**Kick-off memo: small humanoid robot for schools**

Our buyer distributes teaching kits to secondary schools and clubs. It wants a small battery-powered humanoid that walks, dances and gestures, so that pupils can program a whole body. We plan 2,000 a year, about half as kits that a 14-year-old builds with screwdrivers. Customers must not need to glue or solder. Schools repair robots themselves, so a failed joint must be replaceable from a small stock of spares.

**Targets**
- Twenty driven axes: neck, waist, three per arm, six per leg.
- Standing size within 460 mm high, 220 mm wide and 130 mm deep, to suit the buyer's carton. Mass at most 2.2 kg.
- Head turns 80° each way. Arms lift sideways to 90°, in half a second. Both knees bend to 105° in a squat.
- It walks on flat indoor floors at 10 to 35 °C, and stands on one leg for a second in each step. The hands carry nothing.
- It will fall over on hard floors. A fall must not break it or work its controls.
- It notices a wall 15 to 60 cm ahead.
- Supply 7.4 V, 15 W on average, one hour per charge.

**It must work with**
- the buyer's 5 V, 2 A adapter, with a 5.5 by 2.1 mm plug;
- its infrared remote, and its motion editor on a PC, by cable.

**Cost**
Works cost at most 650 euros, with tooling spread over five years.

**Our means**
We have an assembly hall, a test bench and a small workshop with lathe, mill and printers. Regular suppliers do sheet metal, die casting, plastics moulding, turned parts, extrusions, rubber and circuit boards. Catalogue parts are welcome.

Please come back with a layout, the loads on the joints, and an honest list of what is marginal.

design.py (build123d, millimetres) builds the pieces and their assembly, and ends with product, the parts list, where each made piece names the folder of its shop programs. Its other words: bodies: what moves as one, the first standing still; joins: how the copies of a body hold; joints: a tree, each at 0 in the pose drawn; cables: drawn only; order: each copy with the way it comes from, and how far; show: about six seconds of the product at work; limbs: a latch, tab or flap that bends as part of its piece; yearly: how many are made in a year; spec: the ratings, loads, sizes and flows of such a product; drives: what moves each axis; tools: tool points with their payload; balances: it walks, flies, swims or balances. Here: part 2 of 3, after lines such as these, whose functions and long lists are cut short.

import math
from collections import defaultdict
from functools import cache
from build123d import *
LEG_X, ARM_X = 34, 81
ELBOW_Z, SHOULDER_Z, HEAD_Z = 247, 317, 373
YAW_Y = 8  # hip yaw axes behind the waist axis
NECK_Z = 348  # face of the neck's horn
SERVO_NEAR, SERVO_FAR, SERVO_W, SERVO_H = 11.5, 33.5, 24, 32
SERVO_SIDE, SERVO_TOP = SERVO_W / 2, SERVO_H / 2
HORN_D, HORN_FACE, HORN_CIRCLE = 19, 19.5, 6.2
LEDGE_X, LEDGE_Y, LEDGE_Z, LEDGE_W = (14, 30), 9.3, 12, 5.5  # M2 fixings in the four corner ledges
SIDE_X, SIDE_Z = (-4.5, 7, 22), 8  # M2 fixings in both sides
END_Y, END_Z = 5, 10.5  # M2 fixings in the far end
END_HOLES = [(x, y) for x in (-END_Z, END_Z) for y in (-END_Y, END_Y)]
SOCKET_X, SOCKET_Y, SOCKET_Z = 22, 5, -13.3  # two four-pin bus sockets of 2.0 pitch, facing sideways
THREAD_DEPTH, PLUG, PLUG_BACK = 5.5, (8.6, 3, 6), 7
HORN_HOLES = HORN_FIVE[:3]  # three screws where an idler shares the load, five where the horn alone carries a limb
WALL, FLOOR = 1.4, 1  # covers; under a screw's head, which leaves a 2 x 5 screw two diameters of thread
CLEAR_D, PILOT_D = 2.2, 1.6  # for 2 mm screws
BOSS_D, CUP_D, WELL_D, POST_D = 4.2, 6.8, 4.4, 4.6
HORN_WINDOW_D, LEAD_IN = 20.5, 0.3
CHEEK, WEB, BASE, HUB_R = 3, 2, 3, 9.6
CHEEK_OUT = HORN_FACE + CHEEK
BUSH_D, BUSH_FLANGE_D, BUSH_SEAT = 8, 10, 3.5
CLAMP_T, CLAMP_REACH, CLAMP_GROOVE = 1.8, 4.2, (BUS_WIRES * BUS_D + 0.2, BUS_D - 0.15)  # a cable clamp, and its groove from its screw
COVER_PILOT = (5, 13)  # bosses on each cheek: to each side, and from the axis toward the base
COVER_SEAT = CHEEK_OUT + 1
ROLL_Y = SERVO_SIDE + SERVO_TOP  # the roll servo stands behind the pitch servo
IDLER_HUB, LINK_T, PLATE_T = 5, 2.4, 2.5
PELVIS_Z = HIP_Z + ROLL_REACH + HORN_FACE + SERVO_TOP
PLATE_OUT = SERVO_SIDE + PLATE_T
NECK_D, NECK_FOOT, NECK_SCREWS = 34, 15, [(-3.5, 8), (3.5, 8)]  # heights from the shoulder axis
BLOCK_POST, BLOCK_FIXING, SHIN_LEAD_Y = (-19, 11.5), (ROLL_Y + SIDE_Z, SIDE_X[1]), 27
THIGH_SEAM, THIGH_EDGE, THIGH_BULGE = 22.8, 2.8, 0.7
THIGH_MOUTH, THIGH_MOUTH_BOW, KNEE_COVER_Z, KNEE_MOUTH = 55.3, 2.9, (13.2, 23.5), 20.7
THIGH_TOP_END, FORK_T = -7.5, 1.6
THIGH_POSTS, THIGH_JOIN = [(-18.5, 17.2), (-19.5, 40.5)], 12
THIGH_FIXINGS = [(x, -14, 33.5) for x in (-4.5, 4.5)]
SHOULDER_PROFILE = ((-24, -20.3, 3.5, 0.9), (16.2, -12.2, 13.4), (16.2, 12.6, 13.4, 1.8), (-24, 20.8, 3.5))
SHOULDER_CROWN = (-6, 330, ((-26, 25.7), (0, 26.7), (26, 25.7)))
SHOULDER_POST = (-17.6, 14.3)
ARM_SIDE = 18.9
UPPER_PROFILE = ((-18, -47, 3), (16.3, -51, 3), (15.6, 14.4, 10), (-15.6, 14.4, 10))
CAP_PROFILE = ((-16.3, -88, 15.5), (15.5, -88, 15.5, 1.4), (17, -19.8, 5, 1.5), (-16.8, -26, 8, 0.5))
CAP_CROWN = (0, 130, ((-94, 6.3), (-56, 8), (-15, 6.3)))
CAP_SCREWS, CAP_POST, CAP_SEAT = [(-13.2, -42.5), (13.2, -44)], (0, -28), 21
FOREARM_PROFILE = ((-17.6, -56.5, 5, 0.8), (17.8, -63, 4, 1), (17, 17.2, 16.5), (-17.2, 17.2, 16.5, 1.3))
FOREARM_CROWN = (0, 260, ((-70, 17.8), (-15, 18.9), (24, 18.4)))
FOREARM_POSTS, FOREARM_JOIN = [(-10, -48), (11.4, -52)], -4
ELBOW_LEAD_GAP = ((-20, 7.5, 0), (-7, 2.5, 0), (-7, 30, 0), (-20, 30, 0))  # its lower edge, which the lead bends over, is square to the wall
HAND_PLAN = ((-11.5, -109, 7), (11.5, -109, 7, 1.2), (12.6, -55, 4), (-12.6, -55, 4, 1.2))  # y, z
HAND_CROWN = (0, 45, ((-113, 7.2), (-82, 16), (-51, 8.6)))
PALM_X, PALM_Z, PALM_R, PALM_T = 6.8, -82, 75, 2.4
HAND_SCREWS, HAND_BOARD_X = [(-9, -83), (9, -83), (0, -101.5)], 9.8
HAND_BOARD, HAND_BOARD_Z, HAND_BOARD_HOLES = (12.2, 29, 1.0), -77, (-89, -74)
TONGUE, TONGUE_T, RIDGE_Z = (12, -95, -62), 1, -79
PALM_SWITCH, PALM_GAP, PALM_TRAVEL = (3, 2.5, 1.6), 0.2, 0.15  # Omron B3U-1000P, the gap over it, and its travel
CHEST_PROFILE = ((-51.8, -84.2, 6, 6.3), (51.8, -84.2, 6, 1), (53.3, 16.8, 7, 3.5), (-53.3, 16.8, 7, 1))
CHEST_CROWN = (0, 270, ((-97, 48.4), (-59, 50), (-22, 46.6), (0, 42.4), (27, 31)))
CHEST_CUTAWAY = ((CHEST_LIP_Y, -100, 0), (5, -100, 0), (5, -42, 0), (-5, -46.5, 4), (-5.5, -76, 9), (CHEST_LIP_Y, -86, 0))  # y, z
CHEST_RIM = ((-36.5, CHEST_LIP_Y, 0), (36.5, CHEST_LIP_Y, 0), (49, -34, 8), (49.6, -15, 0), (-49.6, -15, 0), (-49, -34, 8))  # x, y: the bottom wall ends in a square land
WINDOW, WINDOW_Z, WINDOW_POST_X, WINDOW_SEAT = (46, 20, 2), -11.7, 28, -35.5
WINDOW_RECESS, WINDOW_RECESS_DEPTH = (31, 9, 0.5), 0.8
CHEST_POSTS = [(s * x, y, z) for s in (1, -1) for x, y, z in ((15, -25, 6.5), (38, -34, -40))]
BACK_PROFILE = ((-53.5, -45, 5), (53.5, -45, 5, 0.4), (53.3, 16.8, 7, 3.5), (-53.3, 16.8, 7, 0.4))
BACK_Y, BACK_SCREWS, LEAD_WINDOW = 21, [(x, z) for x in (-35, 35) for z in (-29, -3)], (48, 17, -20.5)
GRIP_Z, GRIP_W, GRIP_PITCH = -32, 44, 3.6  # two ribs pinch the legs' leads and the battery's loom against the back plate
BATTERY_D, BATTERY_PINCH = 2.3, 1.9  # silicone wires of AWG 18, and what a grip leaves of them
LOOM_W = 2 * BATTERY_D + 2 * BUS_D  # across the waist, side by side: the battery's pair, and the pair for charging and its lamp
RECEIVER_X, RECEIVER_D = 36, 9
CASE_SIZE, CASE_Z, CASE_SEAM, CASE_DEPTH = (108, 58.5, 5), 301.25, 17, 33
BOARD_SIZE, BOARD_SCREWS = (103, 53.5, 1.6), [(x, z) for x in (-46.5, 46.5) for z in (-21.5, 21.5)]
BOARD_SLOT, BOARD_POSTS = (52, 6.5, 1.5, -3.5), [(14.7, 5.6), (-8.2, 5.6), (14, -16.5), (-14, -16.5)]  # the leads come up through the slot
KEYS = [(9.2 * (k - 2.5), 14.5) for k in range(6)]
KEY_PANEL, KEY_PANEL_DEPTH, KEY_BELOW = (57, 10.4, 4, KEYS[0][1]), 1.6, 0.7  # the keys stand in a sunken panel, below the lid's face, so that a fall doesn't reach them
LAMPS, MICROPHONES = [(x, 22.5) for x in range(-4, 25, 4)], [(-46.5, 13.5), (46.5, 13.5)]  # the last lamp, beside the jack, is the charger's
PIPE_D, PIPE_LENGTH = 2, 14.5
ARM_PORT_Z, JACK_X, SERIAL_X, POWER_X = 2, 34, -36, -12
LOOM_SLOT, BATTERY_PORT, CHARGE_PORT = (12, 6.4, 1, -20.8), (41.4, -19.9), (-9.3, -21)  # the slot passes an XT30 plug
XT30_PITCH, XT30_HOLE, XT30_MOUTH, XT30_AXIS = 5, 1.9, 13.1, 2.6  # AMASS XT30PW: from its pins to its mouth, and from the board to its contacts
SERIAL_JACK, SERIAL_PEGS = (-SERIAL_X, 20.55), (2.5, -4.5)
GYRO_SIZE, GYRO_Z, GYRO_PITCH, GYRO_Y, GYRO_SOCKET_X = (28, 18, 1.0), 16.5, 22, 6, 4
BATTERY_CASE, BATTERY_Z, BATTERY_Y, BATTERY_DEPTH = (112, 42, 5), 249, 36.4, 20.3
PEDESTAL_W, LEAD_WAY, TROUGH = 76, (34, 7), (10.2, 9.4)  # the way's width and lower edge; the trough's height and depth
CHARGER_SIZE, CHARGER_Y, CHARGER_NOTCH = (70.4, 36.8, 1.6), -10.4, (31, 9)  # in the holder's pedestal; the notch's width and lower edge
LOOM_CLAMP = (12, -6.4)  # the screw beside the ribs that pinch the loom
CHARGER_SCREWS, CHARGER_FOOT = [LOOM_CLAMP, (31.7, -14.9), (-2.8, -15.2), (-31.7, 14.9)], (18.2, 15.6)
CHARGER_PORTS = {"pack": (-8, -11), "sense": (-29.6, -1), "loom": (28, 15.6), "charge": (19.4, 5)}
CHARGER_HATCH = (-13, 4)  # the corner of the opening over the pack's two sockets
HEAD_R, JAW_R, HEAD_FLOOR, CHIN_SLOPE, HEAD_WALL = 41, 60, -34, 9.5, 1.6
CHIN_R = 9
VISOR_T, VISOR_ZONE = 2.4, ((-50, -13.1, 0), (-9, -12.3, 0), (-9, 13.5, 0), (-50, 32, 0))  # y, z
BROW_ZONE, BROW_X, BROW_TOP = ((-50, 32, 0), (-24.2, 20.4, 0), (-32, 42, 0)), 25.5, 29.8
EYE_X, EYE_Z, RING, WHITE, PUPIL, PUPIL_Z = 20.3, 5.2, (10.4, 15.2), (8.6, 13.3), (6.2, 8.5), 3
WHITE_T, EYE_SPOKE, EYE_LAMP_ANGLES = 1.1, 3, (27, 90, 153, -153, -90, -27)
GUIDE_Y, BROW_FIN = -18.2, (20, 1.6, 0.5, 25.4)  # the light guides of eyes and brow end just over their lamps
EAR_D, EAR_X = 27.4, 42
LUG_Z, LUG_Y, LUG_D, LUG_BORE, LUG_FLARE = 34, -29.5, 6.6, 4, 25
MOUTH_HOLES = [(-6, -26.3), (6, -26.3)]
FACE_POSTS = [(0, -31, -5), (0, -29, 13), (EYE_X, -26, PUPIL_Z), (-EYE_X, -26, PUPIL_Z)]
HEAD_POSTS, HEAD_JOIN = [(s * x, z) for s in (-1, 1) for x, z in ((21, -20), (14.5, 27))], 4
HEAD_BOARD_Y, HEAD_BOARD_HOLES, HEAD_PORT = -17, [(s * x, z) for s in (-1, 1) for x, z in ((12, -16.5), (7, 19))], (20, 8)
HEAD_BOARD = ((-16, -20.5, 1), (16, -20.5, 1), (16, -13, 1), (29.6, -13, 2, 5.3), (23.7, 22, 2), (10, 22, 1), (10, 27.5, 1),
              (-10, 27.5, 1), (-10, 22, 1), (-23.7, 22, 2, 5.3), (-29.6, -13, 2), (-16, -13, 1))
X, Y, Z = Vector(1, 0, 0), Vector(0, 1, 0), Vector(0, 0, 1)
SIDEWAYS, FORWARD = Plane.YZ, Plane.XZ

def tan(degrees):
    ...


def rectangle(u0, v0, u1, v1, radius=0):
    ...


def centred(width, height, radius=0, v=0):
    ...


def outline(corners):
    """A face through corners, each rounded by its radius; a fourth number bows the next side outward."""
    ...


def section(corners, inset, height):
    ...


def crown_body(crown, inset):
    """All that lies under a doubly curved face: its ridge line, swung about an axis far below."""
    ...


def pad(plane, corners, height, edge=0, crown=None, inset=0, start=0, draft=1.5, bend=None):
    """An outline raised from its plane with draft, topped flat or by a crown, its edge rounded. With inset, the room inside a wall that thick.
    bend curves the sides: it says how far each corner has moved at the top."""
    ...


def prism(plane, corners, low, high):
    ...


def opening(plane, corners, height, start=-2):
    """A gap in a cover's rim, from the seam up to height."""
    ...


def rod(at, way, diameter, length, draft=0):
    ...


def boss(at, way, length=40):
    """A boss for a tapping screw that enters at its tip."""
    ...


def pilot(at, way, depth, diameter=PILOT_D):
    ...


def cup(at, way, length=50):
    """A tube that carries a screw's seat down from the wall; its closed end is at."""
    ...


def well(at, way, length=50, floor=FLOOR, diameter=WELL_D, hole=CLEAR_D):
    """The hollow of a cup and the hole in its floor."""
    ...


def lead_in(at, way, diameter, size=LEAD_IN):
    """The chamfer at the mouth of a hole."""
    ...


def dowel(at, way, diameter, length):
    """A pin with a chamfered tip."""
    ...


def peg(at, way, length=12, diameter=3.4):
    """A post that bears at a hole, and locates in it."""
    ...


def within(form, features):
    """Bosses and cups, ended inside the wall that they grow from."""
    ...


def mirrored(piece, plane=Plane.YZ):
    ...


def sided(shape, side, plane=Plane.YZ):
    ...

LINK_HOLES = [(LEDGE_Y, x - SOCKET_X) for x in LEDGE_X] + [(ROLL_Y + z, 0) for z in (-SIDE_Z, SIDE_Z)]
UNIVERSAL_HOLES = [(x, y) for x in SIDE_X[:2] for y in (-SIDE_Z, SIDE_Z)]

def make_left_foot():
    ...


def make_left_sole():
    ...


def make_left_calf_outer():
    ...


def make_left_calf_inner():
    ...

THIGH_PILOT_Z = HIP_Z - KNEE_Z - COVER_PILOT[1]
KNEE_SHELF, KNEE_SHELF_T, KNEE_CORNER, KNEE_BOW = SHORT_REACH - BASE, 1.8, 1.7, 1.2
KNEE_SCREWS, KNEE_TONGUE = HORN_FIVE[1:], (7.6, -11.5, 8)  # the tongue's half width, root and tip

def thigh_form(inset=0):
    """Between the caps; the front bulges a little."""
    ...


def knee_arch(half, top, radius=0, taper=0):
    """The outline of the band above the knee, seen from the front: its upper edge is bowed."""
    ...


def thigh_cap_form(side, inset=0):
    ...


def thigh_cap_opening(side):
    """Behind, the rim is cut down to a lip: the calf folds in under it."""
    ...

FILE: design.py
@cache
def thigh_cap(side):
    posts = [(THIGH_JOIN, y, z) for y, z in THIGH_POSTS]
    front, rear = [(side * COVER_SEAT, y, THIGH_PILOT_Z) for y in (-COVER_PILOT[0], COVER_PILOT[0])]
    with BuildPart() as cap:
        add(thigh_cap_form(side))
        add([thigh_cap_form(side, WALL), thigh_cap_opening(side), prism(SIDEWAYS, centred(200, 300), -THIGH_SEAM, THIGH_SEAM)], mode=Mode.SUBTRACT)
        room = thigh_cap_form(side, WALL / 2).fuse(prism(SIDEWAYS, rectangle(-23.9, 5, 20, 70), -22, 22))
        if side > 0:
            add(within(room, [*(boss(at, X) for at in posts), peg(front, X), peg(rear, X)]))
            add([pilot(at, X, 12) for at in posts], mode=Mode.SUBTRACT)
        else:
            add(within(room, [*(cup(at, -X) for at in posts), cup(front, -X), peg(rear, -X)]))
            add([hollow for at in (*posts, front) for hollow in well(at, -X)], mode=Mode.SUBTRACT)
    return cap.part


def make_left_thigh_outer_cap():
    return thigh_cap(1)


def make_left_thigh_inner_cap():
    return thigh_cap(-1)


def make_knee_cover():
    """The band above the knee. Its tongue is screwed under the thigh's two brackets, clear of their own bolts, and its fork holds the thigh's top."""
    half, low, (_, fork_y, fork_z) = KNEE_MOUTH - 0.5, KNEE_COVER_Z[0], THIGH_FIXINGS[0]
    with BuildPart() as cover:
        add(prism(FORWARD, knee_arch(half, KNEE_SHELF, KNEE_CORNER, 0.3), -KNEE_TONGUE[1], 40) & thigh_form())
        split(bisect_by=Plane.XY.offset(low))
        add(prism(FORWARD, knee_arch(KNEE_MOUTH, KNEE_SHELF - KNEE_SHELF_T), 0, 40) & prism(SIDEWAYS, ((-24.4, low, 0), (0, low, 0), (0, 30, 0), (-24, 30, 0)), -30, 30), mode=Mode.SUBTRACT)
        add([sided(prism(Plane.XY, rectangle(12, -22.3, 30, 0, 2), 0, 30), side) for side in (1, -1)], mode=Mode.SUBTRACT)  # room for the inner cap's tube
        add(prism(Plane.XY, rectangle(-KNEE_TONGUE[0], fork_y + FORK_T, KNEE_TONGUE[0], KNEE_TONGUE[2]), KNEE_SHELF - KNEE_SHELF_T, KNEE_SHELF))
        add([pin for x, y in KNEE_SCREWS for pin in (dowel((x, y, KNEE_SHELF), Z, 3.8, BASE - WEB), rod((x, y, KNEE_SHELF), -Z, 4.1, 3.4, -1))])
        add([pilot((x, y, KNEE_SHELF + BASE - WEB), -Z, 5) for x, y in KNEE_SCREWS], mode=Mode.SUBTRACT)
        add(pad(Plane.XY, rectangle(-8, fork_y - 0.12, 8, fork_y + FORK_T + 0.12), fork_z + 2.2, start=KNEE_SHELF - 0.5, draft=0.7))
        for x, _, z in THIGH_FIXINGS:
            add(prism(FORWARD, rectangle(x - CLEAR_D / 2, z - CLEAR_D / 2, x + CLEAR_D / 2, z + 9, 1), 5, 20), mode=Mode.SUBTRACT)
    return cover.part


# ================================================================ arms: face 1 is the front
def shoulder_form(face, inset=0):
    return sided(pad(FORWARD, SHOULDER_PROFILE, 27, 2.8, SHOULDER_CROWN, inset), face, FORWARD)


def shoulder_openings(face):
    swing = ((-22.5, -40, 0), (40, -40, 0), (40, 40, 0), (-8, 40, 0), (-8, 0, 0), (-22.5, 0, 0))
    return [sided(gap, face, FORWARD) for gap in (opening(FORWARD, swing, ARM_SIDE + 0.4), opening(FORWARD, rectangle(-40, -11.6, -14.4, 11.6), CHEEK_OUT + 0.3))]


@cache
def shoulder_cover(face):
    post = (SHOULDER_POST[0], -10, SHOULDER_POST[1])
    upper, lower = [(-COVER_PILOT[1], -face * COVER_SEAT, z) for z in (COVER_PILOT[0], -COVER_PILOT[0])]
    with BuildPart() as cover:
        add(shoulder_form(face))
        add(shoulder_form(face, WALL), mode=Mode.SUBTRACT)
        add(shoulder_openings(face), mode=Mode.SUBTRACT)
        room = shoulder_form(face, WALL / 2).fuse(rod((post[0], -12, post[2]), Y, 8, 14))
        if face > 0:
            add(within(room, [boss(post, -Y), peg(upper, -Y), peg(lower, -Y)]))
            add(pilot(post, -Y, 12), mode=Mode.SUBTRACT)
        else:
            tie = pad(FORWARD, rectangle(post[0] - 2.2, post[2] + 2.6, post[0] + 2.2, post[2] + 9), -0.5, start=-28, draft=0.6)
            add(within(room, [cup(post, Y), peg(upper, Y), cup(lower, Y)]) + within(shoulder_form(face, WALL / 2), [tie]))
            add([*well(post, Y), *well(lower, Y)], mode=Mode.SUBTRACT)
    return cover.part


def make_left_shoulder_front():
    return shoulder_cover(1)


def make_left_shoulder_rear():
    return shoulder_cover(-1)


UPPER_SEAT, UPPER_SCREWS = ARM_SIDE - 1.7, {1: [-LEDGE_Y], -1: [-LEDGE_Y, LEDGE_Y]}


def upper_arm_form(face, inset=0):
    return sided(pad(FORWARD, UPPER_PROFILE, ARM_SIDE, 1.8, inset=inset, draft=1), face, FORWARD)


def upper_arm_openings(face):
    gaps = [opening(FORWARD, rectangle(-15.8, -70, 14.9, -44), ARM_SIDE - WALL - 0.1),  # the forearm swings here
            opening(FORWARD, rectangle(-10.8, -70, 10.8, 0.6 - SERVO_FAR), ARM_SIDE + 1, ARM_SIDE - 4)]  # the elbow bracket
    if face < 0:
        gaps.append(opening(FORWARD, rectangle(-30, -28.4, -11.3, -20), ARM_SIDE + 1))  # the arm's lead
    return [sided(gap, face, FORWARD) for gap in gaps]


@cache
def upper_arm_cover(face):
    out = -Y * face
    ledges = [Vector(x, 0, -LEDGE_X[0]) + out * LEDGE_Z for x in UPPER_SCREWS[face]]
    with BuildPart() as cover:
        add(upper_arm_form(face))
        add(upper_arm_form(face, WALL), mode=Mode.SUBTRACT)
        add([*upper_arm_openings(face), rod((0, 0, 0), out, HORN_WINDOW_D, 30)], mode=Mode.SUBTRACT)
        add([rod(at, out, POST_D, 5.5, 0.6) for at in ledges] + [rod(at + out * 4.2, out, 6.4, 2) for at in ledges])
        add([hollow for at in ledges for hollow in well(at, out, floor=UPPER_SEAT - LEDGE_Z)], mode=Mode.SUBTRACT)
        if face > 0:
            seat = Vector(CAP_POST[0], -ARM_SIDE - 1, CAP_POST[1])
            add([cup(seat, Y, 2), peg((LEDGE_Y, -LEDGE_Z, -LEDGE_X[0]), out, 6)])
            add(well(seat, Y, 5), mode=Mode.SUBTRACT)
            add([hollow for x, z in CAP_SCREWS for hollow in (pilot((x, -ARM_SIDE, z), Y, 2, 1.5), lead_in((x, -ARM_SIDE, z), Y, 1.5))], mode=Mode.SUBTRACT)  # for the cap's pegs
        else:
            add([rod((x, CAP_SEAT, z), -Y, BOSS_D, 3, 1).fuse(rod((x, CAP_SEAT - 4.5, z), Y, BOSS_D, 2, 1)) for x, z in CAP_SCREWS])
            add([pilot((x, CAP_SEAT, z), -Y, 5) for x, z in CAP_SCREWS], mode=Mode.SUBTRACT)
    return cover.part


def make_left_upper_arm_front():
    return upper_arm_cover(1)


def make_left_upper_arm_rear():
    return upper_arm_cover(-1)


CAP_RIM = ARM_SIDE + 0.4


def cap_form(face, inset=0):
    return sided(pad(FORWARD.offset(CAP_RIM), CAP_PROFILE, 8, 3.6, CAP_CROWN, inset, draft=2), face, FORWARD)


@cache
def arm_cap(face):
    with BuildPart() as cap:
        add(cap_form(face))
        add(cap_form(face, WALL), mode=Mode.SUBTRACT)
        if face > 0:
            seat = (CAP_POST[0], -ARM_SIDE - 1, CAP_POST[1])
            room = cap_form(face, WALL / 2).fuse(prism(FORWARD, CAP_PROFILE, ARM_SIDE - 3, ARM_SIDE))
            add(within(room, [boss(seat, -Y), *(peg((x, -ARM_SIDE, z), -Y, diameter=2.8) for x, z in CAP_SCREWS)]))  # the pegs keep it from turning
            add(pilot(seat, -Y, 5), mode=Mode.SUBTRACT)
        else:
            add(within(cap_form(face, WALL / 2), [rod((x, CAP_SEAT, z), Y, 6.2, 12, 0.6) for x, z in CAP_SCREWS]))
            add([hollow for x, z in CAP_SCREWS for hollow in well((x, CAP_SEAT, z), Y, diameter=4.1)], mode=Mode.SUBTRACT)
    return cap.part


def make_left_arm_cap_front():
    return arm_cap(1)


def make_left_arm_cap_rear():
    return arm_cap(-1)


def forearm_form(face, inset=0):
    return sided(pad(FORWARD, FOREARM_PROFILE, 19, 3.2, FOREARM_CROWN, inset), face, FORWARD)


def forearm_openings(face):
    gaps = [opening(FORWARD, rectangle(1, -80, 14.6, -56.5), 13.8)]  # the wrist
    if face < 0:
        gaps.append(opening(FORWARD, ELBOW_LEAD_GAP, 15))
    return [sided(gap, face, FORWARD) for gap in gaps]


@cache
def forearm_cover(face):
    out = -Y * face
    posts = [(x, FOREARM_JOIN, z) for x, z in FOREARM_POSTS]
    pegs = [peg(Vector(x, 0, -LEDGE_X[0]) + out * LEDGE_Z, out) for x in (-LEDGE_Y, LEDGE_Y)]
    with BuildPart() as cover:
        add(forearm_form(face))
        add(forearm_form(face, WALL), mode=Mode.SUBTRACT)
        add([*forearm_openings(face), rod((0, 0, 0), out, HORN_WINDOW_D, 30)], mode=Mode.SUBTRACT)
        room = forearm_form(face, WALL / 2).fuse(*[rod((x, -6, z), Y, 7.4, 8) for x, z in FOREARM_POSTS])
        add(within(room, pegs + [boss(at, -Y) if face > 0 else cup(at, Y) for at in posts]))
        add([pilot(at, -Y, 11.5) for at in posts] if face > 0 else [hollow for at in posts for hollow in well(at, Y)], mode=Mode.SUBTRACT)
    return cover.part


def make_left_forearm_front():
    return forearm_cover(1)


def make_left_forearm_rear():
    return forearm_cover(-1)


# ================================================================ hands
def palm_curve(depth):
    """All that lies on the palm's side of a face that far inside it."""
    return rod((PALM_X - PALM_R, -30, PALM_Z), Y, 2 * (PALM_R + depth), 60).rotate(Axis((PALM_X - PALM_R, 0, PALM_Z), Y), 90)


def palm_x(z, depth=0):
    return PALM_X - PALM_R + math.sqrt((PALM_R + depth) ** 2 - (z - PALM_Z) ** 2)


def hand_form(inset=0):
    return pad(SIDEWAYS, HAND_PLAN, 16, 3, HAND_CROWN, inset, -1, 2)


def hand_seats():
    return [(palm_x(z, PALM_T) + 0.5, y, z) for y, z in HAND_SCREWS]


def wrist_notch():
    return opening(SIDEWAYS, rectangle(-3, -59, 3, -40), 7)


def make_hand_back():
    board_seats = [(HAND_BOARD_X + HAND_BOARD[2], 0, z) for z in HAND_BOARD_HOLES]
    with BuildPart() as hand:
        add(hand_form())
        add([hand_form(1.4), palm_curve(PALM_T), wrist_notch()], mode=Mode.SUBTRACT)
        add(within(hand_form(0.7), [rod(at, X, 3.6, 12, 0.6) for at in hand_seats() + board_seats]))
        add([pilot(at, X, 4, 1.35) for at in hand_seats()] + [pilot(at, X, 3.5, 1.35) for at in board_seats], mode=Mode.SUBTRACT)
    return hand.part


PALM_FLOOR, WRIST_Z = 1.3, -56


def palm_ridge(inset=0):
    """The ridge that is pressed to work the hand's switch."""
    return prism(FORWARD, ((-1.8 + inset, RIDGE_Z - 2.4 + inset, 2.8 - inset * 1.4), (12, RIDGE_Z - 9 + inset, 0), (12, RIDGE_Z + 9 - inset, 0), (-1.8 + inset, RIDGE_Z + 2.4 - inset, 2.8 - inset * 1.4)), -20, 20) & pad(SIDEWAYS, centred(TONGUE[0] - 2.2 - 2 * inset, 30, 0, RIDGE_Z), 13, start=-3, draft=-1.5)


def make_hand_palm():
    """Its tang is screwed to the elbow servo, and bears that servo's stall torque; a slot frees the tongue that presses the switch."""
    width, tip, root = TONGUE
    tang_x = palm_x(WRIST_Z)
    with BuildPart() as palm:
        add(prism(SIDEWAYS, HAND_PLAN, -5, 15) & (palm_curve(PALM_T) - palm_curve(0)))
        add(prism(SIDEWAYS, rectangle(-11, WRIST_Z - 3, 11, -SERVO_FAR - 1), tang_x, tang_x + PALM_T))
        add(prism(FORWARD, ((tang_x - 2.5, -SERVO_FAR - WEB, 0), (tang_x, -SERVO_FAR - WEB - 2.5, 0), (tang_x, -SERVO_FAR - WEB, 0)), -7, 7))  # gusset
        flange = ((-8.5, -13.2, 2), (tang_x + PALM_T, -13.5, 0), (tang_x + PALM_T, 13.5, 0), (-8.5, 13.2, 2))
        add(prism(Plane.XY, flange, -SERVO_FAR - BASE, -SERVO_FAR).split(Plane((-END_Y + 2, 0, -SERVO_FAR - WEB), z_dir=(tan(0.6), 0, 1))))
        add(prism(SIDEWAYS, rectangle(-width / 2, tip, width / 2, root, 2), -5, 15) - palm_curve(TONGUE_T), mode=Mode.SUBTRACT)
        add(palm_ridge() & palm_curve(TONGUE_T - 0.1))
        add(prism(FORWARD, ((3.6, -92.6, 1.2), (9, -96.5, 0), (9, -84, 0)), -4.5, 4.5) & palm_curve(TONGUE_T - 0.1))  # the low ridge
        add(palm_ridge(1.3), mode=Mode.SUBTRACT)
        add(pad(SIDEWAYS, centred(1.4, 30, 0, RIDGE_Z), HAND_BOARD_X - 2.4, start=-2, draft=0.6) & palm_ridge(0.65))  # a rib across the ridge
        add(pad(SIDEWAYS, centred(1.4, 3.5, 0, RIDGE_Z), HAND_BOARD_X - PALM_SWITCH[2] - PALM_GAP, start=-2, draft=0.6) & palm_ridge(0.65))  # its tip presses the switch
        with BuildSketch(SIDEWAYS.offset(-5)):
            add(outline(rectangle(-width / 2 - 0.6, tip - 0.6, width / 2 + 0.6, root + 5, 2.6)))
            add(outline(rectangle(0.5 - width / 2, tip + 0.5, width / 2 - 0.5, root + 9, 1.5)), mode=Mode.SUBTRACT)
            add(outline(rectangle(-9, root, 9, root + 9)), mode=Mode.SUBTRACT)
            with Locations((0, -43)):
                SlotOverall(8, 6, rotation=90)  # the switch's lead
        extrude(amount=20, mode=Mode.SUBTRACT)
        add([rod(at, -X, 3.6, 1.5) for at in hand_seats()])
        add([hollow for at in hand_seats() for hollow in well(at, -X, 8, PALM_FLOOR + 0.3, 3.5, 1.9)], mode=Mode.SUBTRACT)
        add([rod((-END_Y, y, -SERVO_FAR), -Z, CLEAR_D, WEB) for y in (-END_Z, END_Z)], mode=Mode.SUBTRACT)
    return palm.part


# ================================================================ chest and back
def chest_form(inset=0):
    return pad(FORWARD, CHEST_PROFILE, 50, 5, CHEST_CROWN, inset, draft=1.2)


def seam_openings():
    """Round holes on the seam between chest and back: shoulders, neck and the receiver's dome."""
    return [rod((-70, 0, 0), X, HORN_WINDOW_D, 140), rod((0, 0, 12), Z, NECK_D + 1, 30), rod((RECEIVER_X, 0, 12), Z, RECEIVER_D + 0.4, 30)]


def chest_openings():
    return [*seam_openings(), prism(SIDEWAYS, CHEST_CUTAWAY, -70, 70), prism(Plane.XY, CHEST_RIM, -100, -78)]


WINDOW_POSTS = [(x, WINDOW_SEAT, WINDOW_Z) for x in (-WINDOW_POST_X, WINDOW_POST_X)]


def make_chest():
    with BuildPart() as chest:
        add(chest_form())
        add(chest_form(WALL + 0.2), mode=Mode.SUBTRACT)
        add([*chest_openings(), prism(FORWARD, centred(*WINDOW, WINDOW_Z), 30, 60)], mode=Mode.SUBTRACT)
        add(within(chest_form(WALL / 2), [boss(at, -Y) for at in CHEST_POSTS + WINDOW_POSTS]))
        add([pilot(at, -Y, 9) for at in CHEST_POSTS] + [pilot(at, -Y, 5) for at in WINDOW_POSTS], mode=Mode.SUBTRACT)
    return chest.part


def chest_layer(inset):
    return crown_body(CHEST_CROWN, inset).moved(FORWARD.location)


def make_sensor_window():
    """A pane that passes infrared, sunk before the sensor; its flange lies behind the chest."""
    seats = [Vector(at) + Y * FLOOR for at in WINDOW_POSTS]
    with BuildPart() as window:
        add(prism(FORWARD, centred(WINDOW[0] - 0.4, WINDOW[1] - 0.4, WINDOW[2] - 0.2, WINDOW_Z), 30, 60) & chest_layer(0.3))
        add(prism(FORWARD, centred(2 * WINDOW_POST_X + 10, WINDOW[1] + 3, 4, WINDOW_Z), 30, 60) & chest_layer(WALL + 0.3))
        add([chest_layer(WALL + 1.7), prism(FORWARD, centred(WINDOW[0] - 4, WINDOW[1] - 4, 1, WINDOW_Z), 30, 60) & chest_layer(WALL + 0.2 + WINDOW_RECESS_DEPTH)], mode=Mode.SUBTRACT)
        add(pad(FORWARD, centred(*WINDOW_RECESS, WINDOW_Z), 48, start=42, draft=-20) - chest_layer(0.3 + WINDOW_RECESS_DEPTH), mode=Mode.SUBTRACT)
        add(within(chest_layer(WALL + 1), [cup(at, -Y, 12) for at in seats]))
        add([hollow for at in seats for hollow in well(at, -Y, diameter=WELL_D + 0.1)], mode=Mode.SUBTRACT)
    return window.part


def back_form(inset=0):
    return pad(FORWARD, BACK_PROFILE, BACK_Y, 2.2, inset=inset, draft=1.2).mirror(FORWARD)


def back_openings():
    return [*seam_openings(), opening(FORWARD, rectangle(-GRIP_W / 2, -60, GRIP_W / 2, -38), BACK_Y - 2.4).mirror(FORWARD)]  # the waist servo and the legs' leads


def make_back():
    with BuildPart() as back:
        add(back_form())
        add(back_form(WALL), mode=Mode.SUBTRACT)
        add(back_openings(), mode=Mode.SUBTRACT)
        add([pad(FORWARD, centred(GRIP_W, 1.2, 0, GRIP_Z + s * GRIP_PITCH / 2), -PLATE_OUT - CLAMP_GROOVE[1], 0.4, start=WALL / 2 - BACK_Y, draft=0.6) for s in (1, -1)])
        add(prism(FORWARD, rectangle(-LOOM_W / 2, GRIP_Z - GRIP_PITCH, 2 * BATTERY_D - LOOM_W / 2, GRIP_Z + GRIP_PITCH), -PLATE_OUT - BATTERY_PINCH, -PLATE_OUT), mode=Mode.SUBTRACT)
        with BuildSketch(FORWARD.offset(-BACK_Y)):
            add(outline(centred(*LEAD_WINDOW[:2], 3, LEAD_WINDOW[2])))
            with Locations(*BACK_SCREWS):
                Circle(CLEAR_D / 2)
        extrude(amount=WALL, mode=Mode.SUBTRACT)
    return back.part


# ================================================================ controller and battery cases: the seam is y = 0
CASE_SHIFT = SHOULDER_Z - CASE_Z
CASE_FLOOR, LID_FACE = WALL - CASE_SEAM, CASE_DEPTH - CASE_SEAM
GYRO_HOLES = [(x, GYRO_Z) for x in (-GYRO_PITCH / 2, GYRO_PITCH / 2)]


def case_form(face, inset=0):
    return sided(pad(FORWARD, centred(*CASE_SIZE), CASE_SEAM if face > 0 else LID_FACE, 2.4 if face > 0 else 4, inset=inset), face, FORWARD)


def case_ports(face):
    if face > 0:  # an arm's plug at each side
        return [opening(FORWARD, rectangle(x, ARM_PORT_Z - 7.2, x + 20, ARM_PORT_Z + 7.2), 9) for x in (-68, 48)]
    return [opening(FORWARD, rectangle(x - half, 23, x + half, 45), high).mirror(FORWARD) for x, half, high in ((JACK_X, 5.6, 11.6), (SERIAL_X, 4.6, 6.4), (POWER_X, 4.6, 5))]

def make_controller_base():
    board_seats = [(x, -BOARD_SIZE[2], z) for x, z in BOARD_SCREWS]
    gyro_seats = [(x, GYRO_Y - CASE_SEAM, z) for x, z in GYRO_HOLES]
    with BuildPart() as base:
        add(case_form(1))
        add([case_form(1, WALL), *case_ports(1)], mode=Mode.SUBTRACT)
        add(within(case_form(1, WALL / 2), [boss(at, -Y) for at in board_seats + gyro_seats] + [rod((x, -BOARD_SIZE[2], z), -Y, 2.2, 20, 0.6) for x, z in BOARD_POSTS]))
        add([pilot(at, -Y, 12) for at in board_seats] + [pilot(at, -Y, 4.8) for at in gyro_seats], mode=Mode.SUBTRACT)
        with BuildSketch(FORWARD.offset(CASE_SEAM)):
            add(outline(centred(*LEAD_WINDOW[:2], 3, LEAD_WINDOW[2] + CASE_SHIFT)))
            with Locations(*[(x, z + CASE_SHIFT) for x, z in BACK_SCREWS]):
                Circle(CLEAR_D / 2)
        extrude(amount=-WALL, mode=Mode.SUBTRACT)
    return base.part


KEY_D, KEY_SEAT = 7, 5  # a key stands on its switch
KEY_FLANGE, KEY_TOP = LID_FACE - KEY_PANEL_DEPTH - WALL - 0.4 - KEY_SEAT, LID_FACE - KEY_BELOW - KEY_SEAT


def lid_form(inset=0):
    with BuildPart() as form:
        add(case_form(-1, inset))
        add(pad(FORWARD.offset(-LID_FACE), centred(*KEY_PANEL), KEY_PANEL_DEPTH, inset=-inset, draft=10), mode=Mode.SUBTRACT)
    return form.solid()


def make_controller_lid():
    seats = [(x, 0, z) for x, z in BOARD_SCREWS]
    with BuildPart() as lid:
        add(lid_form())
        add([lid_form(WALL), *case_ports(-1)], mode=Mode.SUBTRACT)
        add(within(case_form(-1, WALL / 2), [cup(at, Y) for at in seats]))
        add([hollow for at in seats for hollow in well(at, Y)], mode=Mode.SUBTRACT)
        with BuildSketch(FORWARD.offset(-LID_FACE)):
            with Locations(*KEYS):
                Circle(KEY_D / 2 + 0.2)
            with Locations(*LAMPS, *MICROPHONES):
                Circle(PIPE_D / 2)
            with Locations((8, -14)), GridLocations(4, 0, 7, 1):
                SlotOverall(10, 1.6, rotation=90)  # vents
        extrude(amount=KEY_PANEL_DEPTH + WALL, mode=Mode.SUBTRACT)
    return lid.part


def make_key():
    """Stands on its switch; the flange keeps it under the lid."""
    flange = KEY_FLANGE
    with BuildPart() as key:
        with BuildSketch(Plane.XZ):
            Polygon((0, 0), (2.6, 0), (2.8, flange - 1.2), (4.4, flange - 1.2), (4.4, flange), (KEY_D / 2, flange), (KEY_D / 2 - 0.1, KEY_TOP - 0.5), (KEY_D / 2 - 0.6, KEY_TOP), (0, KEY_TOP), align=None)
        revolve(axis=Axis.Z)
        add(rod((0, 0, 0), Z, 2.6, KEY_TOP - 1.7, -1), mode=Mode.SUBTRACT)
    return key.part


PELVIS_REAR = YAW_Y + SERVO_SIDE
HOLDER_SCREWS = [(x, PELVIS_Z - SERVO_TOP + z - BATTERY_Z) for x in (SIDE_X[1] - LEG_X, LEG_X - SIDE_X[1]) for z in (-SIDE_Z, SIDE_Z)]
PACK_SEATS = [(s * (BATTERY_CASE[2] - BATTERY_CASE[0] / 2), 5, s * (BATTERY_CASE[1] / 2 - BATTERY_CASE[2])) for s in (1, -1)]  # in two opposite corners
CHARGER_FACE, CHARGER_FLOOR = CHARGER_Y + CHARGER_SIZE[2], 1.6
LOOM_Z = LOOM_CLAMP[1] - CUP_D / 2 - 0.25 - LOOM_W / 2  # the loom's middle under its clamp


def holder_form(inset=0):
    """The pedestal, and beside it the trough that takes the pack's leads under the pack."""
    (width, height, radius), low = BATTERY_CASE, -BATTERY_CASE[1] / 2
    trough = ((-width / 2, low, radius), (0, low, 0), (0, low + TROUGH[0], 0), (-width / 2, low + TROUGH[0], 2.5))
    with BuildPart() as form:
        add(pad(FORWARD, centred(PEDESTAL_W, height, 4), BATTERY_Y - PELVIS_REAR, 2, inset=inset, draft=3.2))
        add(pad(FORWARD, trough, TROUGH[1], 2, inset=inset, draft=3.2))
    return form.solid()


def holder_way():
    """Open at the top for the loom and the hips' leads."""
    return opening(FORWARD, rectangle(-LEAD_WAY[0] / 2, LEAD_WAY[1] - 1, LEAD_WAY[0] / 2, 40, 2.5), BATTERY_Y - PELVIS_REAR + 1)


def make_battery_holder():
    """Its pedestal is narrow and its trough low, so that the chest passes them when the waist turns."""
    seats, rise = [(x, CHARGER_Y, z) for x, z in CHARGER_SCREWS], BATTERY_Y + CHARGER_Y - PELVIS_REAR - WALL / 2
    with BuildPart() as holder:
        add(pad(FORWARD, centred(*BATTERY_CASE), WALL, draft=3.2))
        add(holder_form())
        add([holder_form(WALL), holder_way()], mode=Mode.SUBTRACT)
        add([boss(at, -Y, at[1] + WALL / 2) for at in PACK_SEATS] + [boss(at, -Y, rise) for at in seats])
        add(rod((CHARGER_FOOT[0], CHARGER_Y, CHARGER_FOOT[1]), -Y, 2.2, rise, 0.6))
        add([pilot(at, -Y, 5.2) for at in PACK_SEATS] + [pilot(at, -Y, 5.4) for at in seats], mode=Mode.SUBTRACT)
        add([rod((x, 0, z), -Y, CLEAR_D, 30) for x, z in HOLDER_SCREWS], mode=Mode.SUBTRACT)
    return holder.part


def make_charger_cover():
    """The pack lies on it, apart from the charger board and the loom's loop; a hatch leaves the pack's own two sockets free.
    Screwed down, it pinches the loom on the board, so that no pull reaches the plugs."""
    side, top, tongue = PEDESTAL_W / 2 - WALL - 0.7, BATTERY_CASE[1] / 2 - WALL - 0.3, LEAD_WAY[0] / 2 - 0.5  # with room for the gate at the side
    plan = ((CHARGER_HATCH[0], -top, 1), (side, -top, 2.4), (side, top, 2.4), (tongue, top, 0), (tongue, BATTERY_CASE[1] / 2, 0.5), (-tongue, BATTERY_CASE[1] / 2, 0.5),
            (-tongue, top, 0), (-side, top, 2.4), (-side, CHARGER_HATCH[1], 1), (*CHARGER_HATCH, 3))
    seats, low = [(x, CHARGER_FACE, z) for x, z in CHARGER_SCREWS], LOOM_Z - LOOM_W / 2
    rib = lambda x, z0, z1: pad(FORWARD, rectangle(x - 0.6, z0, x + 0.6, z1), -CHARGER_FACE, start=WALL / 2, draft=0.6)
    with BuildPart() as cover:
        add(prism(FORWARD, plan, 0, WALL))
        add([rib(LOOM_CLAMP[0] + s * GRIP_PITCH / 2, low - 1.3, LOOM_CLAMP[1]) for s in (1, -1)])
        for start, width, gap in ((low, 2 * BATTERY_D, BATTERY_PINCH), (low, LOOM_W + 0.2, CLAMP_GROOVE[1])):
            add(prism(FORWARD, rectangle(LOOM_CLAMP[0] - GRIP_PITCH, start, LOOM_CLAMP[0] + GRIP_PITCH, start + width), -CHARGER_FACE - gap, -CHARGER_FACE), mode=Mode.SUBTRACT)
        add(rib(CHARGER_PORTS["pack"][0] + 3, CHARGER_SCREWS[2][1], 1))  # keeps the loop off the pack's pins
        add([cup(at, Y, -CHARGER_FACE - WALL / 2) for at in seats] + [rod((CHARGER_FOOT[0], CHARGER_FACE, CHARGER_FOOT[1]), Y, 2.2, -CHARGER_FACE - WALL / 2, 0.6)])
        add([hollow for at in seats for hollow in well(at, Y, floor=CHARGER_FLOOR)], mode=Mode.SUBTRACT)
    return cover.part


def battery_cover_form(inset=0):
    return pad(FORWARD, centred(*BATTERY_CASE), BATTERY_DEPTH, 3.5, inset=inset).mirror(FORWARD)


def make_battery_cover():
    """Its walls and its two cups locate the pack; the leads turn down beside the pack's end."""
    with BuildPart() as cover:
        add(battery_cover_form())
        add(battery_cover_form(WALL), mode=Mode.SUBTRACT)
        add(within(battery_cover_form(WALL / 2), [rod(at, Y, 7.6, BATTERY_DEPTH, 0.6) for at in PACK_SEATS]))
        add([hollow for at in PACK_SEATS for hollow in well(at, Y)], mode=Mode.SUBTRACT)
    return cover.part


# ================================================================ head
@cache
def head_ball(inset=0):
    """The front half of the head before it is cut off below: a sphere above the ears, fuller under them."""
    low = HEAD_FLOOR - 4
    jaw = lambda z: (HEAD_R - JAW_R + math.sqrt((JAW_R - inset) ** 2 - z * z), z)
    with BuildPart() as ball:
        with BuildSketch(Plane.XZ):
            with BuildLine():
                ThreePointArc(jaw(low), jaw(low / 2), jaw(0))
                CenterArc((0, 0), HEAD_R - inset, 0, 90)
                Polyline((0, HEAD_R - inset), (0, low), jaw(low))
            make_face()
        revolve(axis=Axis((0, 0, 0), (0, 0, -1)), revolution_arc=180)
    return ball.solid()


@cache
def head_form(face, inset=0):
    slope = CHIN_SLOPE if face > 0 else 1.5
    with BuildPart() as form:
        add(head_ball(inset))
        split(bisect_by=Plane((0, 0, HEAD_FLOOR + inset), z_dir=(0, tan(slope), 1)))
        fillet(form.faces().filter_by(GeomType.PLANE).sort_by(Axis.Z)[0].edges().sort_by(Axis.Y)[:-1], CHIN_R - inset)
    return sided(form.solid(), face, FORWARD)


def face_zone(corners, half, grow):
    return Solid.extrude(section(corners, -grow, -half - grow), (0, 0, 2 * (half + grow))).moved(SIDEWAYS.location)


@cache
def face_form(inset=0):
    """The face's shell is sunk where visor and brow lie."""
    grow = inset * 0.8
    sunk = face_zone(VISOR_ZONE, 50, grow).fuse(face_zone(((-50, 20, 0), *BROW_ZONE[1:]), BROW_X, grow)) - head_ball(VISOR_T + grow)
    return (head_form(1, inset) - sunk).solid()


def head_openings():
    return [rod((-60, 0, 0), X, EAR_D + 0.1, 120), rod((0, 0, HEAD_FLOOR + 12), -Z, NECK_D + 1.6, 40)]


def oval(size, z, grow=0, draft=0):
    """An eye's outline, drawn out along Y; with draft it widens toward the front."""
    with BuildPart() as body:
        for depth in (10, 50):
            with BuildSketch(FORWARD.offset(depth)), Locations((EYE_X, z)):
                Ellipse(*[half + grow + (depth - 20) * tan(draft) for half in size])
        loft(ruled=True)
    return body.part


def eye_spokes(width):
    """Two spokes cross the slot round each eye, and carry the pupil's screw."""
    return pad(FORWARD, rectangle(0, EYE_Z - width / 2, 2 * EYE_X, EYE_Z + width / 2), 45, start=10, draft=0.6)


def sensor_lug():
    """Round on top; its sides flare out to a foot over the brow."""
    radius = LUG_D / 2
    apex = radius / math.sin(math.radians(LUG_FLARE))
    foot = (apex + radius) * tan(LUG_FLARE)
    return pad(Plane((0, LUG_Y, LUG_Z), x_dir=-X, z_dir=Y), ((-foot, -radius, 0.3), (foot, -radius, 0.3), (0, apex, radius)), 16, draft=-3)


def make_face_shell():
    sockets = [Vector(at) + Y * FLOOR for at in FACE_POSTS]
    posts = [(x, HEAD_JOIN, z) for x, z in HEAD_POSTS]
    board_seats = [(x, HEAD_BOARD_Y, z) for x, z in HEAD_BOARD_HOLES]
    with BuildPart() as shell:
        add(face_form())
        add(sensor_lug() - head_ball(HEAD_WALL / 2))
        add([face_form(HEAD_WALL), *head_openings()], mode=Mode.SUBTRACT)
        add(within(face_form(HEAD_WALL / 2), [cup(at, -Y) for at in sockets] + [boss(at, -Y) for at in posts + board_seats]))
        add([boss(at, -Y, HEAD_JOIN + 0.5) for at in posts])
        add([hollow for at in sockets for hollow in well(at, -Y, diameter=WELL_D + 0.1)] + [pilot(at, -Y, 12) for at in posts + board_seats], mode=Mode.SUBTRACT)
        add([rod((0, LUG_Y, LUG_Z), Y, LUG_BORE + 0.1, 4), rod((0, LUG_Y + 3.8, LUG_Z), Y, LUG_BORE + 0.8, 20, 0.55)], mode=Mode.SUBTRACT)  # the light sensor goes in from behind
        with BuildSketch(FORWARD.offset(-HEAD_BOARD_Y)):
            with Locations((-EYE_X, EYE_Z), (EYE_X, EYE_Z)):  # for the eye rings' skirts
                Ellipse(*[half + 0.35 for half in RING])
                Ellipse(*[half - 0.1 for half in WHITE], mode=Mode.SUBTRACT)
                Rectangle(2 * RING[0] + 2, EYE_SPOKE, mode=Mode.SUBTRACT)
            with Locations(*MOUTH_HOLES):
                SlotOverall(3.2, 1.6)
            add(outline(centred(BROW_FIN[0] + 0.7, BROW_FIN[1] + 0.7, *BROW_FIN[2:])))
        extrude(amount=25, mode=Mode.SUBTRACT)
    return shell.part


NECK_SERVO_Z = NECK_Z + HORN_FACE - HEAD_Z
NECK_SERVO_SEATS = [(x, SERVO_FAR, NECK_SERVO_Z + z) for x in (-END_Y, END_Y) for z in (-END_Z, END_Z)]


def make_head_rear():
    """Carries the neck servo by its far end."""
    seats = [(x, HEAD_JOIN, z) for x, z in HEAD_POSTS] + NECK_SERVO_SEATS
    with BuildPart() as shell:
        add(head_form(-1))
        add([head_form(-1, HEAD_WALL), *head_openings()], mode=Mode.SUBTRACT)
        add(within(head_form(-1, HEAD_WALL / 2), [cup(at, Y) for at in seats]))
        add([hollow for at in seats for hollow in well(at, Y)], mode=Mode.SUBTRACT)
    return shell.part


def head_layer(outer, inner):
    return head_ball(outer) - head_ball(inner)


def make_visor():
    with BuildPart() as visor:
        add(head_layer(0, VISOR_T) & face_zone(VISOR_ZONE, 50, -0.15))
        eye = oval(RING, EYE_Z, 0.08, 0.6)
        add([eye, eye.mirror(Plane.YZ), head_openings()[0]], mode=Mode.SUBTRACT)
        add(within(head_ball(1), [boss(at, -Y) for at in FACE_POSTS[:2]]))
        add([pilot(at, -Y, 6) for at in FACE_POSTS[:2]], mode=Mode.SUBTRACT)
    return visor.part


def make_brow():
    """A fin carries the light of its two lamps forward through the shell; its face is frosted."""
    with BuildPart() as brow:
        add(head_layer(-0.3, VISOR_T) & face_zone(BROW_ZONE, BROW_X, -0.12))
        split(bisect_by=Plane.XY.offset(BROW_TOP), keep=Keep.BOTTOM)  # a flat for the gate, under the sensor's lug
        add(within(head_ball(VISOR_T / 2), [pad(FORWARD, centred(*BROW_FIN), HEAD_R, start=-GUIDE_Y, draft=-0.6)]))
    return brow.part


def stem_hole():
    return rod((EYE_X, -20, PUPIL_Z), -Y, BOSS_D + 0.4, 25)


@cache
def make_left_eye_ring():
    """A light guide: its polished skirt stands on six lamps, and leads their light to the frosted rim, which alone shows. Its floor lies behind the white."""
    with BuildPart() as ring:
        add(head_ball(-0.2) & oval(RING, EYE_Z, 0, 0.6))
        split(bisect_by=FORWARD.offset(-GUIDE_Y))
        add([oval(WHITE, EYE_Z, 0.3, -0.6) & head_ball(VISOR_T), eye_spokes(EYE_SPOKE + 1) & head_ball(VISOR_T)], mode=Mode.SUBTRACT)
        add([oval(WHITE, EYE_Z, 0.3, 0.6) - head_ball(WHITE_T), stem_hole()], mode=Mode.SUBTRACT)  # with room for the white's gate
    return ring.part


@cache
def make_left_eye_white():
    with BuildPart() as white:
        add(head_layer(0.03, WHITE_T - 0.03) & oval(WHITE, EYE_Z))
        add(stem_hole(), mode=Mode.SUBTRACT)
    return white.part


@cache
def make_left_pupil():
    """Its stem is screwed from behind, and holds the whole eye."""
    with BuildPart() as pupil:
        add(head_layer(-1, 0) & oval(PUPIL, PUPIL_Z))
        add(within(head_ball(-0.5), [boss(FACE_POSTS[2], -Y)]))
        add(pilot(FACE_POSTS[2], -Y, 7), mode=Mode.SUBTRACT)
    return pupil.part


EAR_DEPTH, EAR_RIM = 6.5, 4.2


def make_ear():
    with BuildPart() as ear:
        with BuildSketch(Plane.XZ):
            with BuildLine():
                Polyline((0, EAR_DEPTH), (0, EAR_DEPTH - 1.5), (EAR_D / 4, EAR_DEPTH - 2.1), (EAR_D / 2 - 1.6, EAR_RIM - 1.1), (EAR_D / 2 - 1.5, 0), (EAR_D / 2, 0), (EAR_D / 2 - 0.05, EAR_RIM))
                TangentArc((0, EAR_DEPTH), (EAR_D / 2 - 0.05, EAR_RIM), tangent=(1, 0))
            make_face()
        revolve(axis=Axis.Z)
        fillet(ear.edges().filter_by(GeomType.CIRCLE).filter_by_position(Axis.Z, EAR_RIM - 0.1, EAR_RIM + 0.1), 1.2)
    return ear.part


# ================================================================ circuit boards: the parts' side is +z
def board(corners, thickness, holes, diameter=CLEAR_D):
    with BuildPart() as plate:
        with BuildSketch():
            add(outline(corners))
            with Locations(*holes):
                Circle(diameter / 2, mode=Mode.SUBTRACT)
        extrude(amount=thickness)
    return plate.part


HAND_HOLES = [(0, z - HAND_BOARD_Z) for z in HAND_BOARD_HOLES]


def from_behind(place):
    """A place's x, z on a board that faces backward."""
    return -place[0], place[1]


def make_controller_board():
    with BuildPart() as plate:
        add(board(centred(*BOARD_SIZE[:2], 3), BOARD_SIZE[2], BOARD_SCREWS))
        add([prism(Plane.XY, centred(*slot), 0, BOARD_SIZE[2]) for slot in (BOARD_SLOT, LOOM_SLOT)], mode=Mode.SUBTRACT)
        with Locations(*[(SERIAL_JACK[0], SERIAL_JACK[1] + dy) for dy in SERIAL_PEGS]):
            Hole(1.7 / 2)
        with Locations(from_behind(BATTERY_PORT)), GridLocations(0, XT30_PITCH, 1, 2):
            Hole(XT30_HOLE / 2)
    return plate.part


def make_charger_board():
    width, low = CHARGER_NOTCH
    with BuildPart() as plate:
        add(board(centred(*CHARGER_SIZE[:2], 2.5), CHARGER_SIZE[2], map(from_behind, CHARGER_SCREWS)))
        add(prism(Plane.XY, rectangle(-width / 2, low, width / 2, CHARGER_SIZE[1], 2), 0, CHARGER_SIZE[2]), mode=Mode.SUBTRACT)
        for port, pitch in (("pack", (0, XT30_PITCH, 1, 2)), ("loom", (XT30_PITCH, 0, 2, 1))):
            with Locations(from_behind(CHARGER_PORTS[port])), GridLocations(*pitch):
                Hole(XT30_HOLE / 2)
    return plate.part


def make_gyro_board():
    return board(centred(*GYRO_SIZE[:2], 1), GYRO_SIZE[2], [(x, 0) for x, _ in GYRO_HOLES])


def make_head_board():
    return board(HEAD_BOARD, 1.6, HEAD_BOARD_HOLES)


def make_hand_board():
    return board(centred(*HAND_BOARD[:2], 1), HAND_BOARD[2], HAND_HOLES, 1.9)


# ================================================================ the right side's own pieces
def make_right_foot():
    return mirrored(make_left_foot())


def make_right_sole():
    return mirrored(make_left_sole())


def make_right_calf_outer():
    return mirrored(make_left_calf_outer())


def make_right_calf_inner():
    return mirrored(make_left_calf_inner())


def make_right_thigh_outer_cap():
    return mirrored(make_left_thigh_outer_cap())


def make_right_thigh_inner_cap():
    return mirrored(make_left_thigh_inner_cap())


def make_right_shoulder_front():
    return mirrored(make_left_shoulder_front())


def make_right_shoulder_rear():
    return mirrored(make_left_shoulder_rear())


def make_right_upper_arm_front():
    return mirrored(make_left_upper_arm_front())


def make_right_upper_arm_rear():
    return mirrored(make_left_upper_arm_rear())


def make_right_arm_cap_front():
    return mirrored(make_left_arm_cap_front())


def make_right_arm_cap_rear():
    return mirrored(make_left_arm_cap_rear())


def make_right_forearm_front():
    return mirrored(make_left_forearm_front())


def make_right_forearm_rear():
    return mirrored(make_left_forearm_rear())


def make_right_eye_ring():
    return mirrored(make_left_eye_ring())


def make_right_eye_white():
    return mirrored(make_left_eye_white())


def make_right_pupil():
    return mirrored(make_left_pupil())


# ================================================================ where each copy goes, and in which order
PLACES, BODIES = defaultdict(list), defaultdict(list, pelvis=[])
JOINTS, DRIVES, JOINS, CABLES, SERVOS = [], [], [], [], {}
STALL, LASTING, SPEED = 1.2, 0.5, 360  # N m, N m, degrees a second at 7.4 V; the lasting torque is an estimate


class Frame:
    """Coordinates of the left side, about an origin; side -1 mirrors them, and flip -1 reverses their z."""

    def __init__(self, origin, side=1, flip=1):
        self.origin, self.side, self.flip = Vector(origin), side, flip

    def way(self, v):
        x, y, z = v
        return Vector(self.side * x, y, self.flip * z)

    def at(self, point):
        return Vector(self.side * self.origin.X, self.origin.Y, self.origin.Z) + self.way(point)

    def place(self, point=(0, 0, 0), z=Z, x=None):
        return Plane(self.at(point), x_dir=self.way(x) if x else None, z_dir=self.way(z)).location

    def upright(self):
        return Pos(self.at((0, 0, 0))) * Rot(0, 90 - 90 * self.flip, 0)


def copy(piece, body, place):
    PLACES[piece].append(place)
    name = f"{piece}-{len(PLACES[piece])}"
    BODIES[body].append(name)
    return name


def listed(v):
    return [round(c, 2) + 0 for c in v]


def step(names, way=None, travel=40):
    return {"put": list(names), **({"from": listed(way), "travel": travel} if way else {})}


def grouped(name, steps, way=None, travel=40):
    return [{"group": name, "steps": steps}, step(["@" + name], way, travel)]


def fit(piece, body, place, way=None, travel=40):
    return step([copy(piece, body, place)], way, travel)


def screws(kind, body, frame, seats, out, travel=12):
    """Screws whose heads bear at seats and face out."""
    return step([copy(kind, body, frame.place(at, out)) for at in seats], frame.way(out), travel)


class Servo:
    """One axis: a servo with its middle at a point of a frame, and the joint that it drives."""

    def __init__(self, joint, case_body, horn_body, frame, middle, far, out, marked, child, axis, limits, after=None):
        self.frame, self.middle, self.far, self.out, self.marked = frame, Vector(middle), far, out, marked
        self.case_body, self.horn_body = case_body, horn_body
        self.copies = [copy("Servo case", case_body, frame.place(middle, out, far)), copy("Servo output", horn_body, frame.place(middle, out, marked))]
        parent = horn_body if child == case_body else case_body
        JOINTS.append({"name": joint, "type": "hinge", "on": parent, "moves": child, "at": listed(frame.at(middle)), "axis": listed(axis), "range": list(limits), **({"after": after} if after else {})})
        DRIVES.append({"joint": joint, "by": self.copies, "rated": LASTING, "peak": STALL, "speed": SPEED})
        SERVOS[joint] = self

    def socket(self, way):
        """The body, place and direction of the lead at the socket that faces this way, and the way across it."""
        return self.case_body, self.frame.at(self.middle + self.far * SOCKET_X + self.out * SOCKET_Z + way * PLUG_BACK), self.frame.way(way), self.frame.way(self.far)

    def plug(self, way):
        """A lead's plug, into the socket that faces this way. A lead's second end is plugged and clamped only when its two links are together."""
        body, at, facing, across = self.socket(way)
        plug = fit("Bus plug", body, Plane(at, across, facing).location, facing, 8)
        JOINS.append([*plug["put"], self.copies[0], "press"])  # pushed in by hand; its contacts and friction lock hold it
        return plug

    def plugged(self, *ways):
        """The servo, with plugs in the sockets that face these ways."""
        return [step(self.copies), *map(self.plug, ways)]

    def clamp(self, along, side, across, groove, leads=1):
        """A cable clamp for each lead, one on the other, at one of the case's side holes; groove is the way from their screw to the leads."""
        seats = [self.middle + self.far * along + side * (SERVO_SIDE + k * CLAMP_T) + across * SIDE_Z for k in range(leads + 1)]
        self.grooves = [(at + groove * CLAMP_REACH + side * CLAMP_GROOVE[1] / 2, self.frame.way(groove)) for at in seats[:-1]]
        return [*(fit("Cable clamp", self.case_body, self.frame.place(at, side, groove), self.frame.way(side), 6) for at in seats[:-1]),
                screws(f"Screw M2x{4 + 2 * leads}", self.case_body, self.frame, seats[-1:], side)]

    def through_clamp(self, way, level=0):
        """The lead's points on both sides of the clamp."""
        at, flat = self.grooves[level]
        return [(self.case_body, self.frame.at(at + way * k), self.frame.way(way), flat) for k in (-3, 3)]

    def horn_screws(self, web=WEB, holes=HORN_HOLES):
        seats = [self.middle + self.out * (HORN_FACE + web) + self.marked * u + self.out.cross(self.marked) * v for u, v in holes]
        return screws("Tapping screw 2x5", self.horn_body, self.frame, seats, self.out, 8)

    def idler(self, stand=SERVO_TOP):
        foot, back = self.middle - self.out * stand, -self.out
        return [fit("Idler bush", self.case_body, self.frame.place(foot, back), self.frame.way(back), 10), screws("Screw M3x8 with thread lock", self.case_body, self.frame, [foot + back * BUSH_SEAT], back)]

    def end_screws(self, web=WEB, holes=END_HOLES):
        seats = [self.middle + self.far * (SERVO_FAR + web) + self.out * u + self.out.cross(self.far) * v for u, v in holes]
        return screws("Screw M2x6", self.case_body, self.frame, seats, self.far, 8)


def named(side):
    return "left" if side > 0 else "right"


def servo_pair(kind, frame, pitch, roll):
    """A pitch and a roll servo tied together, and the covers that close round them once the roll bracket is on."""
    body, name = pitch.case_body, f"{named(frame.side)} {kind}"
    pitch_plugs, roll_plugs = {"hip": ([Y], [X, -X]), "ankle": ([Y, -Y], [X])}[kind]
    steps = [*pitch.plugged(*pitch_plugs), *grouped(name + " roll servo", roll.plugged(*roll_plugs), Y, 5)]  # their short lead is plugged in as they lie side by side
    for s in (1, -1):
        steps.append(fit("Link plate", body, frame.place((s * SERVO_SIDE, 0, SOCKET_X), X * s, Y), frame.way(X * s), 15))
        steps.append(screws("Screw M2x6", body, frame, [(s * (SERVO_SIDE + LINK_T), y, SOCKET_X + z) for y, z in LINK_HOLES], X * s))
    front = [fit("Universal plate", body, frame.place((0, -SERVO_SIDE, 0), -Y, Z)), fit("Nut M3", body, frame.place((0, -SERVO_SIDE - 3, 0), Y, Z), Y, 6)]
    steps += grouped(name + " idler plate", front, -Y, 10)
    steps.append(screws("Screw M2x6", body, frame, [(x, -SERVO_SIDE - WEB, z) for z, x in UNIVERSAL_HOLES], -Y))
    closing = [*grouped(name + " servos", steps, frame.way(Z), 60), *roll.idler(ROLL_Y + SERVO_SIDE + IDLER_HUB), roll.horn_screws()]
    outward = frame.side * frame.flip
    for half, s in (("top", outward), ("bottom", -outward)):
        closing.append(fit(f"{kind.capitalize()} cover {half}", body, frame.upright(), frame.way(X * s), 30))
        closing.append(screws("Screw M2x6", body, frame, [(s * (SERVO_SIDE + FLOOR), *BLOCK_FIXING)], X * s))
    return closing + [screws("Tapping screw 2x8", body, frame, [(outward * FLOOR, *BLOCK_POST)], X * outward, 25)]
